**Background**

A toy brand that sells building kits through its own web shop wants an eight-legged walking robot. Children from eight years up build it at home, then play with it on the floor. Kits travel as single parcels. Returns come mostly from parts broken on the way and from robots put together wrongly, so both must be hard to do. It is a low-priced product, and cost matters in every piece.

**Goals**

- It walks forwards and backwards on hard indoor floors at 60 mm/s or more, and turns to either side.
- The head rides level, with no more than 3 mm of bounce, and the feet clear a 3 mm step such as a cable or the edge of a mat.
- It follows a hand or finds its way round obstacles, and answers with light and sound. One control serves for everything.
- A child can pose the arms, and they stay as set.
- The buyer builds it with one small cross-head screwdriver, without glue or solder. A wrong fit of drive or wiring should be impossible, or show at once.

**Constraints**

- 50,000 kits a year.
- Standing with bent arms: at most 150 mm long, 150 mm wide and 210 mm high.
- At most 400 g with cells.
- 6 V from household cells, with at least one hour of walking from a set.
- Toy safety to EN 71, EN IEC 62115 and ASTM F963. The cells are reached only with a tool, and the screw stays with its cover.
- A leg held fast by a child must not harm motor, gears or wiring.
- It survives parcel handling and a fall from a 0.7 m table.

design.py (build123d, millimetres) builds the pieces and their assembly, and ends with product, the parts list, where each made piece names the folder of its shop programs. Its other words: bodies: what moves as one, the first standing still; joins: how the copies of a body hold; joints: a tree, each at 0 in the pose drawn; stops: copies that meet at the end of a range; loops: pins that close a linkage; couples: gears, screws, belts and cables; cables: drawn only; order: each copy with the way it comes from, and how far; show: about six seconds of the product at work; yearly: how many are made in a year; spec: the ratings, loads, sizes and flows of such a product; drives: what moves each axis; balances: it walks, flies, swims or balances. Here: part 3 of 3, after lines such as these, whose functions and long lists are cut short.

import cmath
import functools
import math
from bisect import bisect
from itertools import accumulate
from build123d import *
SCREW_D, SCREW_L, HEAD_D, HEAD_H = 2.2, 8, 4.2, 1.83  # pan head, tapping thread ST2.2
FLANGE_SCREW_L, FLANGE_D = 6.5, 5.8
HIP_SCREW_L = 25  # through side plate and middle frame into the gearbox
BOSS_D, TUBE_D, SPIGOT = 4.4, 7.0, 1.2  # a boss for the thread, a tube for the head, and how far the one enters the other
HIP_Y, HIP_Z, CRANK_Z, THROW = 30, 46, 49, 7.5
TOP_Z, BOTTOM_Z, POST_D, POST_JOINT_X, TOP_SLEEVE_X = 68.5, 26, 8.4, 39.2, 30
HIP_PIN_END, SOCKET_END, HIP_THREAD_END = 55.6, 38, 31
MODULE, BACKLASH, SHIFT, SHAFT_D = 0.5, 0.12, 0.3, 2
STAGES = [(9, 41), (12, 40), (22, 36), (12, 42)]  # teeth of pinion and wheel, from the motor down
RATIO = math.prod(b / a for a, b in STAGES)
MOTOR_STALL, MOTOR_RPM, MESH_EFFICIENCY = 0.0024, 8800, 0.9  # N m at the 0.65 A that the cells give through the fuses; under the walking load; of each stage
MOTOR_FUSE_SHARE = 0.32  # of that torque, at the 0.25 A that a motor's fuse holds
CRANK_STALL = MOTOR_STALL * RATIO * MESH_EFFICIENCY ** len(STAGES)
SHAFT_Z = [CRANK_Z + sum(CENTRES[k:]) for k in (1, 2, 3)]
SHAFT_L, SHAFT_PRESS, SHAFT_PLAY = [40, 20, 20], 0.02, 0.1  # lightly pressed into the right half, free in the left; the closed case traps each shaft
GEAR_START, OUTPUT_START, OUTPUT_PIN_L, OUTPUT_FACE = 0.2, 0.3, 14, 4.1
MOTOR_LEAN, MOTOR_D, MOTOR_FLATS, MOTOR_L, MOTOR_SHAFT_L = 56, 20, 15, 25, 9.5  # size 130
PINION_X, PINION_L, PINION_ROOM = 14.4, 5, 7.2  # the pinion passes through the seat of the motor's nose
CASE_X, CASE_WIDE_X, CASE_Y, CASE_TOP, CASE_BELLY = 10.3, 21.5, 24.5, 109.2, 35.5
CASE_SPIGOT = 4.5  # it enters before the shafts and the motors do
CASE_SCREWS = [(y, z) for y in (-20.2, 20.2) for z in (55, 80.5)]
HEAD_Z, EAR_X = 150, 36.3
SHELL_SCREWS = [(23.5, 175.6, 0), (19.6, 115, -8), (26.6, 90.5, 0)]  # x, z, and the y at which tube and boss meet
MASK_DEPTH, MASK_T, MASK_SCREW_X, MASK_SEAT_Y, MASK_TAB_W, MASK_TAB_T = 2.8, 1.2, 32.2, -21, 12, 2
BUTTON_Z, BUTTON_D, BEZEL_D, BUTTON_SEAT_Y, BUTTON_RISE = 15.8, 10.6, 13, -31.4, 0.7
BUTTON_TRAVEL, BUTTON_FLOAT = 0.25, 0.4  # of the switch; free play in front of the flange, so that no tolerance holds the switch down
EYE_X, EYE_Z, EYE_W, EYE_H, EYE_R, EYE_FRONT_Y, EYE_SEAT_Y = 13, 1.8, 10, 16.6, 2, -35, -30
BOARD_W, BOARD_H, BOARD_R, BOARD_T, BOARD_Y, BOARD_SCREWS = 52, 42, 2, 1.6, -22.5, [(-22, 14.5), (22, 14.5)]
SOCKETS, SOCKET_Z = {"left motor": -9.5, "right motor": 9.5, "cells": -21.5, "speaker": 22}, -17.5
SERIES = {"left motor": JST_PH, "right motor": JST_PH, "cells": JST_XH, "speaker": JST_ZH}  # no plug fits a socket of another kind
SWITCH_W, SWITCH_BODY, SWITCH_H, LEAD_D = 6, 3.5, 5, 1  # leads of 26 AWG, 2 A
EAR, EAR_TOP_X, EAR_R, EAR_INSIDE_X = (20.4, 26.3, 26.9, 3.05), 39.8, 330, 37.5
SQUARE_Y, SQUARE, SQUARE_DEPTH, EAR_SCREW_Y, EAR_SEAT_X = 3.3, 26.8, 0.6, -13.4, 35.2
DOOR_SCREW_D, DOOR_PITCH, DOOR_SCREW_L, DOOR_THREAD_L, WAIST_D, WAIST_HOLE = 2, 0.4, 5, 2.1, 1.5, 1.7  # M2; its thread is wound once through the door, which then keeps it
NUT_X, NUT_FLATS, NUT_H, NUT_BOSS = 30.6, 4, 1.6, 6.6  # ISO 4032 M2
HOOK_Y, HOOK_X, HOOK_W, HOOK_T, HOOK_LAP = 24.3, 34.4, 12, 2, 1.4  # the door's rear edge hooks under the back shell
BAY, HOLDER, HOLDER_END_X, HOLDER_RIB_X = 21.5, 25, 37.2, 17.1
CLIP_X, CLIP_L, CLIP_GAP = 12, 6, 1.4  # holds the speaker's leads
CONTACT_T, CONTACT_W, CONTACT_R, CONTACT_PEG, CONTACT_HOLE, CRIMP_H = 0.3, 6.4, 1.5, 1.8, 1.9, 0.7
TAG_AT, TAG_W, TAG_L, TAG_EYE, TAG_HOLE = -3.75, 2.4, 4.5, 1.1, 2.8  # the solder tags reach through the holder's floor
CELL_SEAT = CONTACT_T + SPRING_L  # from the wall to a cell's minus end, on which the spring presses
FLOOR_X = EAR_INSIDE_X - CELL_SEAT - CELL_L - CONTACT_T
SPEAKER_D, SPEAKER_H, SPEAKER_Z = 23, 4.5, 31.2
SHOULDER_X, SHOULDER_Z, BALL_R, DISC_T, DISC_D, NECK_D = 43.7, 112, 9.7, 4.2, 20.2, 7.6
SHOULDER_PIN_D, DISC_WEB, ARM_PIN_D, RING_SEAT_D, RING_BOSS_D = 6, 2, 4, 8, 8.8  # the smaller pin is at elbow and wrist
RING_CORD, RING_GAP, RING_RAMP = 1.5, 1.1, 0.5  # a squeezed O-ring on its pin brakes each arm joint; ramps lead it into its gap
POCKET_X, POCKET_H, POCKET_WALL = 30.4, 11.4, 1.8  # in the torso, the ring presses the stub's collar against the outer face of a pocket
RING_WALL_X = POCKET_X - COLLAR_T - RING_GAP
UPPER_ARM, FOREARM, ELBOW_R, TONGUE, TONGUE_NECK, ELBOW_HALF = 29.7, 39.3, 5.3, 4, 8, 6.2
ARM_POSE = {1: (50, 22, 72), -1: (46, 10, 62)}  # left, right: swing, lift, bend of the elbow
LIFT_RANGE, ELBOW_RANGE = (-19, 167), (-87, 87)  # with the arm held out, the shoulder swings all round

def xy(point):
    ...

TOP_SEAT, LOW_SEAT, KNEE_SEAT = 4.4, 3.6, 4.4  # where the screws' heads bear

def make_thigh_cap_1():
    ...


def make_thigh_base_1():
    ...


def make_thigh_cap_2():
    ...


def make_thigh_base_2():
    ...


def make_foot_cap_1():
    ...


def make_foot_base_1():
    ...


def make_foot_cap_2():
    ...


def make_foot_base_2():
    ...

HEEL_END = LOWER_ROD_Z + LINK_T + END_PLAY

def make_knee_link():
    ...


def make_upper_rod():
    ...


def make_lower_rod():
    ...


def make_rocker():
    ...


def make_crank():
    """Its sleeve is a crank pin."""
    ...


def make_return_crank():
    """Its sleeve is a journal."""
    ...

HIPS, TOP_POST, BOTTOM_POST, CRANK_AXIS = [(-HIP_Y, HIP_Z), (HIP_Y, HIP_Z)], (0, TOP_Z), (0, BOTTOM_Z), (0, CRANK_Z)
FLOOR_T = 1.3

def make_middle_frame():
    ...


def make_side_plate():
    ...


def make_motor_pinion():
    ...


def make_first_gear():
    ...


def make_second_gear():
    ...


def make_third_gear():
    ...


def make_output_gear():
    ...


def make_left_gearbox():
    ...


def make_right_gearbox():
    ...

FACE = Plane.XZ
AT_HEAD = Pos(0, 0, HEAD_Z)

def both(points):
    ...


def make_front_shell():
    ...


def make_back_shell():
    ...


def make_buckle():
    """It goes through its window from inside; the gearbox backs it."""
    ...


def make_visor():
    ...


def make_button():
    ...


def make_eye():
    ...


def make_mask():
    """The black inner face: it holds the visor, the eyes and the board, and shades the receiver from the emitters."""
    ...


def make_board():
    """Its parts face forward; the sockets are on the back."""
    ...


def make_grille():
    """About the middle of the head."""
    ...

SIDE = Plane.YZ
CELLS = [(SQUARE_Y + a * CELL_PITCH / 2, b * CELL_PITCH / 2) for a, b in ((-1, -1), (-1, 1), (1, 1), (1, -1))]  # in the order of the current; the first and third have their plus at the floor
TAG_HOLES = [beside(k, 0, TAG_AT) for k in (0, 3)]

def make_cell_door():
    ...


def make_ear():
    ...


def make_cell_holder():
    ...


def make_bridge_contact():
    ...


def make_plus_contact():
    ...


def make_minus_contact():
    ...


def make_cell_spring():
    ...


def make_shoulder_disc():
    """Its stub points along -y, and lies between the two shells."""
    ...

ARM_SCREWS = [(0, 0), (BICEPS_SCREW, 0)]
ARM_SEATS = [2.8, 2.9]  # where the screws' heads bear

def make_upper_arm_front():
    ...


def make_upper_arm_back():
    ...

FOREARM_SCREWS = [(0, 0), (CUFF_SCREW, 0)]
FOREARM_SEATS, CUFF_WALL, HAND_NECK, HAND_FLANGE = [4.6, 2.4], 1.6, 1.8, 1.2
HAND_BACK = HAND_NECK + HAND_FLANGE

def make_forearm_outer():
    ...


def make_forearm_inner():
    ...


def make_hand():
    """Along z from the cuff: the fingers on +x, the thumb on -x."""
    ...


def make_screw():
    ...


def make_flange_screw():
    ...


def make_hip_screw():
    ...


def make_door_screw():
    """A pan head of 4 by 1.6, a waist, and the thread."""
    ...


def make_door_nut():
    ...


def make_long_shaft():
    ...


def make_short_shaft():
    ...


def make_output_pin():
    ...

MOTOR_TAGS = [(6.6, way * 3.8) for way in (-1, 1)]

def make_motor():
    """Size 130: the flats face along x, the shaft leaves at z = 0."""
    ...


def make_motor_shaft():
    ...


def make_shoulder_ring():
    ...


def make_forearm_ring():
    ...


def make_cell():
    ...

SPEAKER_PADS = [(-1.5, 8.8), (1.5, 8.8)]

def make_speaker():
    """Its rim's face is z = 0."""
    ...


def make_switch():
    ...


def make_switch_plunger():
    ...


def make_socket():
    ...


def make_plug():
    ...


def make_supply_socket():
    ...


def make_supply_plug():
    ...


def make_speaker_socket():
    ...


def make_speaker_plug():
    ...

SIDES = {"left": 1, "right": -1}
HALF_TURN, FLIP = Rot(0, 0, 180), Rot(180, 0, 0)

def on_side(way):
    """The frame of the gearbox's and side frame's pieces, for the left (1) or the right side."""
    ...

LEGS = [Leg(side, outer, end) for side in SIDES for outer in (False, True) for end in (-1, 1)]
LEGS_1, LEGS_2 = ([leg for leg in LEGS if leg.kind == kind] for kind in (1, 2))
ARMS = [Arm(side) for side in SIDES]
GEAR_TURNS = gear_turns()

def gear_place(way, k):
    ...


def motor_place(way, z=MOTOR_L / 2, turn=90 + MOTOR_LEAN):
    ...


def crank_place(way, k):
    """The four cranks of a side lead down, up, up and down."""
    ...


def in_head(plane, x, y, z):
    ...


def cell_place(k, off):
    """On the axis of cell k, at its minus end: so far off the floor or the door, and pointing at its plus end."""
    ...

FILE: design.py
def socket_place(name):
    return in_head(FACE, SOCKETS[name], SOCKET_Z, -BOARD_Y - BOARD_T) * Rot(0, 180, 0)


BRIDGES = [in_head(SIDE, *CELLS[1], FLOOR_X), *[in_head(SIDE, *CELLS[k], EAR_INSIDE_X) * Rot(0, 0, turn) * FLIP for k, turn in ((0, 90), (2, -90))]]

# Every short tapping screw, by what it fastens
SCREWS = {
    "gearbox": [on_side(1) * Pos(*at, CASE_SPIGOT + FLOOR_T) for at in CASE_SCREWS],
    **{f"{side} plate": [on_side(way) * Pos(*at, POST_JOINT_X + FLOOR_T) for at in (TOP_POST, BOTTOM_POST)] for side, way in SIDES.items()},
    **{f"{leg.name} thigh": [leg.screw(leg.top, TOP_SEAT), leg.screw(leg.low, LOW_SEAT)] for leg in LEGS},
    **{f"{leg.name} foot": [leg.screw(leg.knee, KNEE_SEAT)] for leg in LEGS},
    **{f"{arm.side} upper arm": [arm.upper * FLIP * Pos(*at, seat) for at, seat in zip(ARM_SCREWS, ARM_SEATS)] for arm in ARMS},
    **{f"{arm.side} forearm": [arm.fore * FLIP * Pos(*at, seat) for at, seat in zip(FOREARM_SCREWS, FOREARM_SEATS)] for arm in ARMS},
    "board": [in_head(FACE, *at, -BOARD_Y - BOARD_T) * FLIP for at in BOARD_SCREWS],
    "mask": [in_head(FACE, *at, -MASK_SEAT_Y - MASK_TAB_T) * FLIP for at in both([(MASK_SCREW_X, 0)])],
    "shells": [FACE.location * Pos(way * x, z, -y - SPIGOT - FLOOR_T) * FLIP for x, z, y in SHELL_SCREWS for way in (-1, 1)],
    "ear": [in_head(SIDE, EAR_SCREW_Y, 0, -EAR_SEAT_X) * FLIP],
}

if __name__ == "__main__":
    screw, flange_screw, hip_screw, crank, return_crank = make_screw(), make_flange_screw(), make_hip_screw(), make_crank(), make_return_crank()
    cell, spring, bridge = make_cell(), make_cell_spring(), make_bridge_contact()
    motor, motor_shaft, motor_pinion, short_shaft = make_motor(), make_motor_shaft(), make_motor_pinion(), make_short_shaft()
    gears = make_first_gear(), make_second_gear(), make_third_gear(), make_output_gear()
    middle_frame, side_plate, eye, socket, plug = make_middle_frame(), make_side_plate(), make_eye(), make_socket(), make_plug()
    thighs = make_thigh_cap_1(), make_thigh_base_1(), make_thigh_cap_2(), make_thigh_base_2()
    feet = make_foot_cap_1(), make_foot_base_1(), make_foot_cap_2(), make_foot_base_2()
    upper_rod, lower_rod, rocker, knee_link = make_upper_rod(), make_lower_rod(), make_rocker(), make_knee_link()
    disc, hand, arm_front, arm_back = make_shoulder_disc(), make_hand(), make_upper_arm_front(), make_upper_arm_back()
    forearm_outer, forearm_inner, shoulder_ring, forearm_ring = make_forearm_outer(), make_forearm_inner(), make_shoulder_ring(), make_forearm_ring()
    WAYS = SIDES.values()
    assembly = Compound(children=[
        on_side(1) * make_left_gearbox(),  # Left gearbox-1
        on_side(-1) * make_right_gearbox(),  # Right gearbox-1
        on_side(1) * Pos(0, SHAFT_Z[0], -SHAFT_L[0] / 2) * make_long_shaft(),  # Long shaft-1
        *[on_side(1) * Pos(0, z, -SHAFT_L[1] / 2) * short_shaft for z in SHAFT_Z[1:]],  # Short shaft
        on_side(1) * Pos(0, CRANK_Z, -OUTPUT_PIN_L / 2) * make_output_pin(),  # Output pin-1
        *[motor_place(way) * motor for way in WAYS],  # Motor
        *[motor_place(way) * motor_shaft for way in WAYS],  # Motor shaft
        *[motor_place(way, PINION_X, GEAR_TURNS[0]) * motor_pinion for way in WAYS],  # Motor pinion
        *[gear_place(way, 0) * gears[0] for way in WAYS],  # First gear
        *[gear_place(way, 1) * gears[1] for way in WAYS],  # Second gear
        *[gear_place(way, 2) * gears[2] for way in WAYS],  # Third gear
        *[gear_place(way, 3) * gears[3] for way in WAYS],  # Output gear
        *[crank_place(way, k) * crank for way in WAYS for k in (0, 2)],  # Crank
        *[crank_place(way, k) * return_crank for way in WAYS for k in (1, 3)],  # Return crank
        *[on_side(way) * middle_frame for way in WAYS],  # Middle frame
        *[on_side(way) * side_plate for way in WAYS],  # Side plate
        *[on_side(way) * Pos(*hip, HIP_PIN_END + FLOOR_T) * hip_screw for way in WAYS for hip in HIPS],  # Hip screw
        *[leg.thigh * thighs[0] for leg in LEGS_1],  # Thigh cap 1
        *[leg.thigh * thighs[1] for leg in LEGS_1],  # Thigh base 1
        *[leg.thigh * thighs[2] for leg in LEGS_2],  # Thigh cap 2
        *[leg.thigh * thighs[3] for leg in LEGS_2],  # Thigh base 2
        *[leg.foot * feet[0] for leg in LEGS_1],  # Foot cap 1
        *[leg.foot * feet[1] for leg in LEGS_1],  # Foot base 1
        *[leg.foot * feet[2] for leg in LEGS_2],  # Foot cap 2
        *[leg.foot * feet[3] for leg in LEGS_2],  # Foot base 2
        *[leg.place(leg.pin, leg.top) * upper_rod for leg in LEGS],  # Upper rod
        *[leg.place(leg.pin, leg.heel) * lower_rod for leg in LEGS],  # Lower rod
        *[leg.place(leg.hip, leg.heel) * rocker for leg in LEGS],  # Rocker
        *[leg.place(leg.low, leg.knee) * knee_link for leg in LEGS],  # Knee link
        *[leg.frame * Pos(*xy(leg.heel), HEEL_END) * flange_screw for leg in LEGS],  # Flange screw
        Location() * make_front_shell(),  # Front shell-1
        Location() * make_back_shell(),  # Back shell-1
        Location() * make_buckle(),  # Buckle-1
        AT_HEAD * make_visor(),  # Visor-1
        AT_HEAD * make_button(),  # Button-1
        AT_HEAD * make_mask(),  # Mask-1
        *[AT_HEAD * Pos(way * EYE_X, 0, EYE_Z) * eye for way in WAYS],  # Eye
        in_head(FACE, 0, 0, -BOARD_Y - BOARD_T) * make_board(),  # Board-1
        in_head(FACE, 0, BUTTON_Z, -BOARD_Y) * make_switch(),  # Switch-1
        in_head(FACE, 0, BUTTON_Z, -BOARD_Y) * make_switch_plunger(),  # Switch plunger-1
        *[socket_place(f"{side} motor") * socket for side in SIDES],  # Socket
        *[socket_place(f"{side} motor") * plug for side in SIDES],  # Plug
        socket_place("cells") * make_supply_socket(),  # Supply socket-1
        socket_place("cells") * make_supply_plug(),  # Supply plug-1
        socket_place("speaker") * make_speaker_socket(),  # Speaker socket-1
        socket_place("speaker") * make_speaker_plug(),  # Speaker plug-1
        AT_HEAD * make_grille(),  # Grille-1
        AT_HEAD * Pos(0, 0, SPEAKER_Z) * make_speaker(),  # Speaker-1
        AT_HEAD * make_cell_holder(),  # Cell holder-1
        AT_HEAD * make_cell_door(),  # Cell door-1
        in_head(SIDE, EAR_SCREW_Y, 0, EAR_SEAT_X) * make_door_screw(),  # Door screw-1
        in_head(SIDE, EAR_SCREW_Y, 0, NUT_X) * Rot(0, 0, 90) * make_door_nut(),  # Door nut-1
        AT_HEAD * make_ear(),  # Ear-1
        *[place * bridge for place in BRIDGES],  # Bridge contact
        in_head(SIDE, *CELLS[0], FLOOR_X) * Rot(0, 0, 90) * make_plus_contact(),  # Plus contact-1
        in_head(SIDE, *CELLS[3], FLOOR_X) * Rot(0, 0, 90) * make_minus_contact(),  # Minus contact-1
        *[cell_place(k, CONTACT_T) * spring for k in range(4)],  # Cell spring
        *[cell_place(k, CELL_SEAT) * cell for k in range(4)],  # Cell
        *[arm.disc * disc for arm in ARMS],  # Shoulder disc
        *[Pos(way * (RING_WALL_X + RING_GAP / 2), 0, SHOULDER_Z) * Rot(0, 90, 0) * shoulder_ring for way in WAYS],  # Shoulder ring
        *[arm.upper * Pos(0, 0, (DISC_WEB + RING_GAP) / 2) * shoulder_ring for arm in ARMS],  # Shoulder ring
        *[arm.fore * Pos(0, 0, (TONGUE + RING_GAP) / 2) * forearm_ring for arm in ARMS],  # Forearm ring
        *[arm.hand * Pos(0, 0, -HAND_BACK - RING_GAP / 2) * forearm_ring for arm in ARMS],  # Forearm ring
        *[arm.upper * arm_front for arm in ARMS],  # Upper arm front
        *[arm.upper * FLIP * arm_back for arm in ARMS],  # Upper arm back
        *[arm.fore * forearm_outer for arm in ARMS],  # Forearm outer
        *[arm.fore * FLIP * forearm_inner for arm in ARMS],  # Forearm inner
        *[arm.hand * hand for arm in ARMS],  # Hand
        *[place * screw for places in SCREWS.values() for place in places],  # Screw
    ])


# How it moves and goes together

BLUE, BLACK = "#2db8ea plastic", "#2e2e31 plastic"
ACROSS, FORWARD, BACKWARD, UP, DOWN = [1, 0, 0], [0, -1, 0], [0, 1, 0], [0, 0, 1], [0, 0, -1]
GEARS = ["First gear", "Second gear", "Third gear"]


def moulded(material, finish, *names, **more):
    return {name: {"folder": name.lower().replace(" ", "_"), "material": material, "finish": finish, **more} for name in names}


def screws(key):
    first = sum(len(SCREWS[k]) for k in list(SCREWS)[:list(SCREWS).index(key)])
    return [f"Screw-{first + k + 1}" for k in range(len(SCREWS[key]))]


def copies(name, *numbers):
    return [f"{name}-{n}" for n in numbers]


def spot(place, *point):
    return list((place * Pos(*point)).position)


def way_of(place, *direction):
    return list((place * Pos(*direction)).position - place.position)


def put(names, way=None, travel=None):
    return {"put": [names] if isinstance(names, str) else names, **({"from": way, "travel": travel} if way else {})}


def hinge(name, on, moves, at, axis=ACROSS, **more):
    return {"name": name, "type": "hinge", "on": on, "moves": moves, "at": at, "axis": axis, **more}


bodies, joints, loops, couples, joins, stops, groups = {"frame": ["Left gearbox-1"]}, [], [], [], [], [], []

for n, (side, way) in enumerate(SIDES.items(), 1):
    crank_name = f"{side} crank"
    bodies[crank_name] = [f"Output gear-{n}", *copies("Crank", 2 * n - 1, 2 * n), *copies("Return crank", 2 * n - 1, 2 * n)] + ["Output pin-1"] * (n == 2)  # the pin floats in both gears
    joints.append(hinge(crank_name, "frame", crank_name, [way * CASE_X, 0, CRANK_Z]))
    leader, leader_copy = crank_name, f"Output gear-{n}"
    for k, piece in reversed(list(enumerate(["Motor pinion", *GEARS]))):
        name, own = f"{side} {piece.lower()}", f"{piece}-{n}"
        bodies[name] = [own] + [f"Motor shaft-{n}"] * (k == 0)
        joints.append(hinge(name, "frame", name, [way * 4, 0, SHAFT_Z[k - 1]] if k else spot(motor_place(way), 0, 0, 0)))
        couples.append({"follows": name, "drive": leader, "ratio": -STAGES[k][1] / STAGES[k][0], "between": [own, leader_copy]})
        leader, leader_copy = name, own
    joins += [[f"Motor pinion-{n}", f"Motor shaft-{n}", "press"],
              [f"Middle frame-{n}", f"{side.title()} gearbox-1", "press"]]  # the tapers locate the frame; the hip screws and the top screw keep it on
    groups.append({"group": f"{side} motor", "steps": [put([f"Motor-{n}", f"Motor shaft-{n}"]), put(f"Motor pinion-{n}", [way, 0, 0], 12)]})

for n, leg in enumerate(LEGS, 1):
    name, own = leg.name, (LEGS_1 if leg.kind == 1 else LEGS_2).index(leg) + 1
    thigh_cap, thigh_base, foot_cap, foot_base = (f"{piece} {leg.kind}-{own}" for piece in ("Thigh cap", "Thigh base", "Foot cap", "Foot base"))
    bodies.update({f"{name} thigh": [thigh_cap, thigh_base, *screws(f"{name} thigh")], f"{name} foot": [foot_cap, foot_base, *screws(f"{name} foot")],
                   f"{name} upper rod": [f"Upper rod-{n}"], f"{name} lower rod": [f"Lower rod-{n}"], f"{name} knee link": [f"Knee link-{n}"],
                   f"{name} rocker": [f"Rocker-{n}", f"Flange screw-{n}"]})
    joints += [hinge(f"{name} {joint}", on, f"{name} {link}", leg.point(pin)) for joint, on, link, pin in (
        ("hip", "frame", "thigh", leg.hip), ("rocker", "frame", "rocker", leg.hip),
        ("upper rod", f"{leg.side} crank", "upper rod", leg.pin), ("lower rod", f"{leg.side} crank", "lower rod", leg.pin),
        ("knee link", f"{name} thigh", "knee link", leg.low), ("heel", f"{name} rocker", "foot", leg.heel))]
    loops += [{"between": [f"{name} {a}", f"{name} {b}"], "at": leg.point(pin), "axis": ACROSS}
              for a, b, pin in (("upper rod", "thigh", leg.top), ("lower rod", "rocker", leg.heel), ("knee link", "foot", leg.knee))]
    outward, inward = [SIDES[leg.side], 0, 0], [-SIDES[leg.side], 0, 0]
    groups.append({"group": f"{name} leg", "steps": [
        put(thigh_cap), put([f"Upper rod-{n}", f"Knee link-{n}"], inward, 15), put(thigh_base, inward, 15), put(screws(f"{name} thigh"), inward, 20),
        put(foot_cap, outward, 15), put(foot_base, inward, 15), put(screws(f"{name} foot"), inward, 20),
        put(f"Rocker-{n}", [-leg.end, 0, 0], 20), put(f"Lower rod-{n}", [leg.end, 0, 0], 15), put(f"Flange screw-{n}", [leg.end, 0, 0], 20)]})

for n, arm in enumerate(ARMS, 1):
    side, front, outer = arm.side, way_of(arm.upper, 0, 0, 1), way_of(arm.fore, 0, 0, 1)
    back, inner = [-v for v in front], [-v for v in outer]
    swing, lift, bend = ARM_POSE[arm.way]
    held_out = {f"{side} shoulder lift": 90 - lift}
    disc_copy, arm_copy, forearm_copy = f"Shoulder disc-{n}", f"Upper arm front-{n}", f"Forearm outer-{n}"
    swing_ring, lift_ring, elbow_ring, wrist_ring = copies("Shoulder ring", n, n + 2) + copies("Forearm ring", n, n + 2)
    bodies.update({f"{side} shoulder": [disc_copy, swing_ring], f"{side} upper arm": [arm_copy, f"Upper arm back-{n}", lift_ring, *screws(f"{side} upper arm")],
                   f"{side} forearm": [forearm_copy, f"Forearm inner-{n}", elbow_ring, *screws(f"{side} forearm")], f"{side} hand": [f"Hand-{n}", wrist_ring]})
    joints += [
        hinge(f"{side} shoulder swing", "frame", f"{side} shoulder", [arm.way * POCKET_X, 0, SHOULDER_Z], [-1, 0, 0], after=held_out, holds_by=[swing_ring, "Front shell-1"]),
        hinge(f"{side} shoulder lift", f"{side} shoulder", f"{side} upper arm", spot(arm.upper, 0, 0, 0), [arm.way * v for v in front],
              range=[v - lift for v in LIFT_RANGE], holds_by=[lift_ring, disc_copy]),
        hinge(f"{side} elbow", f"{side} upper arm", f"{side} forearm", spot(arm.fore, 0, 0, 0), way_of(arm.upper, 0, -1, 0),
              range=[v - bend for v in ELBOW_RANGE], after=held_out, holds_by=[elbow_ring, arm_copy]),
        hinge(f"{side} wrist", f"{side} forearm", f"{side} hand", spot(arm.hand, 0, 0, -1), way_of(arm.hand, 0, 0, 1), holds_by=[wrist_ring, forearm_copy])]
    stops += [{"joint": f"{side} elbow", "at": end - bend, "between": [forearm_copy, f"Upper arm {half}-{n}"]} for end, half in zip(ELBOW_RANGE, ("back", "front"))]
    groups.append({"group": f"{side} hand", "steps": [put(f"Hand-{n}"), put(wrist_ring, way_of(arm.hand, 0, 0, -1), 6)]})
    groups.append({"group": f"{side} arm", "steps": [
        put(arm_copy), put(lift_ring, back, 10), put(disc_copy, back, 15), put(swing_ring, [-arm.way, 0, 0], 6),
        put(f"Upper arm back-{n}", back, 20), put(screws(f"{side} upper arm"), back, 20),
        put(elbow_ring, outer, 10), put(forearm_copy, outer, 20), put(f"@{side} hand", inner, 25), put(f"Forearm inner-{n}", inner, 25), put(screws(f"{side} forearm"), inner, 25)]})

bodies["button"] = ["Button-1", "Switch plunger-1"]  # the plunger follows the button only while it is pressed, not through its free play
joints.append({"name": "button", "type": "slide", "on": "frame", "moves": "button", "at": [0, BUTTON_SEAT_Y, HEAD_Z + BUTTON_Z], "axis": BACKWARD,
               "range": [-BUTTON_FLOAT, BUTTON_TRAVEL], "holds_by": ["Switch plunger-1", "Switch-1"]})
stops += [{"joint": "button", "at": -BUTTON_FLOAT, "between": ["Button-1", "Visor-1"]}, {"joint": "button", "at": BUTTON_TRAVEL, "between": ["Switch plunger-1", "Switch-1"]}]

FLOOR_CONTACTS = ["Bridge contact-1", "Plus contact-1", "Minus contact-1"]
SPRUNG = ["Bridge contact-2", "Bridge contact-1", "Bridge contact-3", "Minus contact-1"]  # the contact of each cell's spring
ALL_SOCKETS, ALL_PLUGS = ([*copies(name.title(), 1, 2), f"Supply {name}-1", f"Speaker {name}-1"] for name in ("socket", "plug"))
SHAFTS = ["Long shaft-1", *copies("Short shaft", 1, 2)]
joins += [["Switch-1", "Board-1", "solder"], ["Speaker-1", "Grille-1", "glue"], ["Cell holder-1", "Door nut-1", "stake"],
          *[[name, "Right gearbox-1", "press"] for name in SHAFTS],
          *[[f"Cell spring-{n}", name, "crimp"] for n, name in enumerate(SPRUNG, 1)],
          *[["Cell holder-1", name, "stake"] for name in FLOOR_CONTACTS],
          *[["Cell door-1", name, "stake"] for name in copies("Bridge contact", 2, 3)],
          *[[name, "Board-1", "solder"] for name in ALL_SOCKETS],
          *[[*pair, "press"] for pair in zip(ALL_PLUGS, ALL_SOCKETS)]]  # each plug holds by its contacts and a friction lock


def side_steps(side, n):
    """A side goes on from the gearbox outward; of two legs on one crank pin, the one whose rods lie further in goes first."""
    out, ends = [SIDES[side], 0, 0], ["front", "rear"][::SIDES[side]]
    (first, third), (second, fourth) = (copies(name, 2 * n - 1, 2 * n) for name in ("Crank", "Return crank"))
    return [put(first, out, 35), *[put(f"@{side} inner {end} leg", out, 35) for end in ends], put(second, out, 25), put(f"Middle frame-{n}", out, 25),
            put(third, out, 30), *[put(f"@{side} outer {end} leg", out, 30) for end in ends], put(fourth, out, 20), put(f"Side plate-{n}", out, 30),
            put(screws(f"{side} plate") + copies("Hip screw", 2 * n - 1, 2 * n), out, 35)]


order = [
    *groups,
    {"group": "board", "steps": [put("Board-1"), put(["Switch-1", "Switch plunger-1"], FORWARD, 10), put(ALL_SOCKETS, BACKWARD, 10)]},
    {"group": "face", "steps": [put("Mask-1"), put(copies("Eye", 1, 2), BACKWARD, 20), put("Button-1", BACKWARD, 25), put("@board", BACKWARD, 20), put(screws("board"), BACKWARD, 15)]},
    *[{"group": f"spring {n}", "steps": [put(name), put(f"Cell spring-{n}", [(-1) ** n, 0, 0], 8)]} for n, name in enumerate(SPRUNG, 1)],
    # The supply's leads are soldered to the tags, from below, before the holder goes in
    {"group": "holder", "steps": [put("Cell holder-1"), put(["@spring 2", "@spring 4", "Plus contact-1"], ACROSS, 60), put("Door nut-1", UP, 20)]},
    {"group": "door", "steps": [put("Cell door-1"), put(["@spring 1", "@spring 3"], [-1, 0, 0], 10)]},
    {"group": "top", "steps": [put("Grille-1"), put("Speaker-1", DOWN, 10)]},
    {"group": "front", "steps": [put("Front shell-1"), put("Buckle-1", BACKWARD, 40), put("Visor-1", BACKWARD, 55), put("@face", BACKWARD, 55), put(screws("mask"), BACKWARD, 40)]},
    put("Right gearbox-1"), put(SHAFTS, ACROSS, 30),
    *[put(name, ACROSS, 45) for name in ("First gear-2", "Third gear-2", "Second gear-2", "Output gear-2", "Output pin-1", "@right motor", "@left motor",
                                         "Output gear-1", "Second gear-1", "Third gear-1", "First gear-1", "Left gearbox-1")],
    put(screws("gearbox"), ACROSS, 45),
    *side_steps("left", 1), *side_steps("right", 2),
    put("@front", FORWARD, 100), put("@holder", BACKWARD, 50), put("@top", BACKWARD, 50), put(ALL_PLUGS, BACKWARD, 40),
    put(["@left arm", "@right arm"], BACKWARD, 140), put("Back shell-1", BACKWARD, 80), put(screws("shells"), BACKWARD, 60),
    put("Ear-1", [-1, 0, 0], 15), put(screws("ear"), [-1, 0, 0], 20),
    *[put(name, ACROSS, 60) for name in copies("Cell", 1, 4, 2, 3)],
    {"put": ["@door"], "turn": {"at": [HOOK_X, HOOK_Y, HEAD_Z], "axis": UP, "angle": 5}, "path": [[0.2, -1.8, 0], [20, 0, 0]]},
    {"put": ["Door screw-1"], "path": [[6, 0, 0], [15, 0, 0]], "lead": DOOR_PITCH, "at": [EAR_SEAT_X, EAR_SCREW_Y, HEAD_Z]},
]


def lead(pole, socket, *points):
    """A red (1) or black (-1) lead through points of (place, direction), ending in its plug."""
    pitch, *_, mated = SERIES[socket]
    end = spot(socket_place(socket), pole * pitch / 2, 0, mated)
    points = [*points, ([end[0], end[1] + 4, end[2]], FORWARD), (end, FORWARD)]
    return {"d": LEAD_D, "finish": "red plastic" if pole > 0 else "black plastic", "through": [["frame", list(at), list(way)] for at, way in points]}


def motor_lead(side, pole):
    """Out through the notch in the gearbox's slope, and up between the screw tubes; it passes nothing that the shells close on."""
    place, out, (x, y) = motor_place(SIDES[side]), -SIDES[side], MOTOR_TAGS[pole > 0]
    lane = SOCKETS[f"{side} motor"] - pole
    return lead(pole, f"{side} motor", (spot(place, x + 0.25, y - pole * 0.7, -MOTOR_L - 1.3), way_of(place, 1, 0, 0)),
                (spot(place, x + 8, pole - 5, -MOTOR_L + pole * out), way_of(place, 0.7, -1, 0)),
                ([lane + out * 2, out * 17, SHOULDER_Z + 3], [0, -out, 1]), ([lane, 3, SHOULDER_Z + 14], UP))


def cell_lead(pole):
    """From its tag down through the slot, and round a loop that lets the plug be fitted when the holder is in."""
    y, z = TAG_HOLES[pole < 0]
    x, low = FLOOR_X - TAG_L + TAG_W / 2, HEAD_Z + SOCKET_Z
    return lead(pole, "cells", ([x, y, HEAD_Z + z], DOWN), ([x + pole, y + 6, low + 1 - pole], BACKWARD), ([x - 4, 22 + 1.2 * pole, low - pole / 2], [-1, 0, 0]),
                ([SOCKETS["cells"] - 2 - 1.25 * pole, 12, low], FORWARD))


def speaker_lead(pole):
    """Down the back of the holder, through its clip."""
    x, y = SPEAKER_PADS[pole < 0]
    lane, back = CLIP_X - 2.3 - 0.6 * pole, SQUARE_Y + HOLDER / 2 + CLIP_GAP / 2
    return lead(pole, "speaker", ([x, y, HEAD_Z + SPEAKER_Z - 2.5], [0, 1, -1]), ([lane, back + 0.3, HEAD_Z + 13], DOWN), ([lane, back, HEAD_Z + 3], DOWN),
                ([lane, back, HEAD_Z - 3], DOWN), ([lane + 3, back + 3, HEAD_Z - 13], [0.5, 0, -1]), ([SOCKETS["speaker"] - 2 - 0.75 * pole, 10, HEAD_Z + SOCKET_Z], [0.2, -1, 0]))


product = {
    "name": "KikoRobot.962 eight-legged walking toy robot kit",
    "yearly": 50000,
    "pieces": {
        **moulded("ABS", BLUE, "Front shell", "Back shell", "Ear", "Side plate", "Upper arm front", "Upper arm back", "Forearm outer", "Forearm inner",
                  *[f"{limb_name} {half} {kind}" for limb_name in ("Thigh", "Foot") for half in ("cap", "base") for kind in (1, 2)]),
        **moulded("ABS", BLACK, "Left gearbox", "Right gearbox", "Middle frame", "Grille", "Buckle", "Mask", "Shoulder disc", "Hand"),
        **moulded("ABS", BLUE, "Cell door", set=True), **moulded("ABS", BLACK, "Cell holder", set=True),
        **moulded("ABS", "#48484c plastic", "Button"),
        **moulded("acetal (POM)", BLACK, "Crank", "Return crank", "Upper rod", "Lower rod", "Rocker", "Knee link", "Output gear"),
        **moulded("acetal (POM)", "white plastic", "Motor pinion", *GEARS),
        **moulded("PC", "#08080a clear", "Visor"),
        **moulded("PC", "#30e4ff plastic", "Eye"),
        **moulded("brass C260", "nickel", "Bridge contact", "Plus contact", "Minus contact"),
        **moulded("spring steel", "nickel", "Cell spring"),
        **moulded("FR4", "green", "Board"),
        "Screw": {"bought": f"TAPPING {SCREW_D}x{SCREW_L}"},
        "Flange screw": {"bought": "washer-head tapping screw 2.2 x 6.5, cross recess", "material": "steel", "finish": "zinc steel", "grams": 0.25,
                         "threads": [{"male": True, "d": SCREW_D, "pitch": -0.99, "from": [0, 0, 0], "to": [0, 0, -FLANGE_SCREW_L]}]},
        "Hip screw": {"bought": f"TAPPING {SCREW_D}x{HIP_SCREW_L}"},
        "Door screw": {"bought": "captive pan head screw M2 x 5, waisted shank, cross recess", "material": "steel", "finish": "zinc steel", "grams": 0.2,
                       "threads": [{"male": True, "d": DOOR_SCREW_D, "pitch": DOOR_PITCH, "from": [0, 0, DOOR_THREAD_L - DOOR_SCREW_L], "to": [0, 0, -DOOR_SCREW_L]}]},
        "Door nut": {"bought": f"ISO4032 M{DOOR_SCREW_D}"},
        "Long shaft": {"bought": f"ISO2338 {SHAFT_D}x{SHAFT_L[0]}"},
        "Short shaft": {"bought": f"ISO2338 {SHAFT_D}x{SHAFT_L[1]}"},
        "Output pin": {"bought": f"ISO2338 {SHAFT_D}x{OUTPUT_PIN_L}"},
        **{name: {"bought": "brushed DC motor size 130, 6 V 11500 rpm 0.9 A stall, with 100 nF suppression capacitor", "material": "steel", "finish": "zinc steel", "grams": grams}
           for name, grams in (("Motor", 17), ("Motor shaft", 0.9))},
        "Shoulder ring": {"bought": f"ORING {SHOULDER_PIN_D}x{RING_CORD}"},

        "Forearm ring": {"bought": f"ORING {ARM_PIN_D}x{RING_CORD}"},
        "Cell": {"bought": "CELL AAA", "grams": 11.5},  # alkaline
        "Speaker": {"bought": "speaker 23 mm, 32 ohm 0.5 W", "material": "steel", "finish": "black plastic", "grams": 3},
        **{name: {"bought": "tactile switch 6 x 6 x 5, 1.6 N, spring return", "material": "PA6", "finish": "black plastic", "grams": grams}
           for name, grams in (("Switch", 0.2), ("Switch plunger", 0.05))},
        **{name: {"bought": f"JST {part}, 2 poles, {amps} A", "material": "PA6", "finish": "white plastic", "grams": grams} for name, part, amps, grams in (
            ("Socket", "B2B-PH-K socket", 2, 0.15), ("Plug", "PHR-2 plug", 2, 0.1), ("Supply socket", "B2B-XH-A socket", 3, 0.25), ("Supply plug", "XHP-2 plug", 3, 0.2),
            ("Speaker socket", "B2B-ZR socket", 1, 0.08), ("Speaker plug", "ZHR-2 plug", 1, 0.05))},
    },
    "bodies": bodies, "joins": joins, "joints": joints, "loops": loops, "couples": couples, "stops": stops, "order": order,
    "drives": [{"joint": f"{side} crank", "by": [f"Motor-{n}", f"Motor shaft-{n}"], "rated": round(CRANK_STALL * MOTOR_FUSE_SHARE, 2), "peak": round(CRANK_STALL, 2),
                "speed": round(6 * MOTOR_RPM / RATIO)} for n, side in enumerate(SIDES, 1)],
    "balances": True,
    # 6 V, 2 A at most: four AAA cells in series, cell leads, socket J1, 1.1 A resettable fuse, reverse-polarity MOSFET. It feeds the
    #   TB6612 (two bridges of 1.2 A), whose motor leads (J2 left, J3 right) carry 0.2 A walking and 0.65 A stalled, the speaker (J4, 0.17 A) and the two eye LEDs.
    # Each motor has a resettable fuse of its own (F2, F3: holds 0.25 A, trips at 0.5 A), which cuts it off within seconds when a leg is held, unless the cells are worn.
    # 3.3 V, 0.1 A: regulator on the board, for the ATtiny84A, and through it two infrared emitters, the receiver and the button, all on the board.
    # The button wakes the robot, picks follow or explore, and stops it by putting driver and receiver to sleep. The controller's program is not part of this design.
    "cables": [each for pole in (1, -1) for each in (motor_lead("left", pole), motor_lead("right", pole), cell_lead(pole), speaker_lead(pole))],
    "show": [{"move": {"button": BUTTON_TRAVEL}, "seconds": 0.3}, {"move": {"button": 0}, "light": True, "seconds": 0.3},
             {"move": {"left crank": 720, "right crank": 720}, "seconds": 2.4, "steady": True},
             {"move": {"left crank": 1080, "right crank": 360}, "seconds": 1.2, "steady": True},
             {"move": {"left shoulder lift": 60, "left shoulder swing": 70, "left wrist": 90, "right shoulder lift": 45, "right shoulder swing": 30, "right elbow": -45, "right wrist": -90}, "seconds": 1.2},
             {"move": {"left elbow": -60, "right elbow": 15}, "seconds": 0.6}],
    "spec": {"size": [130, 135, 180], "grams": 350, "volts": 6},
}
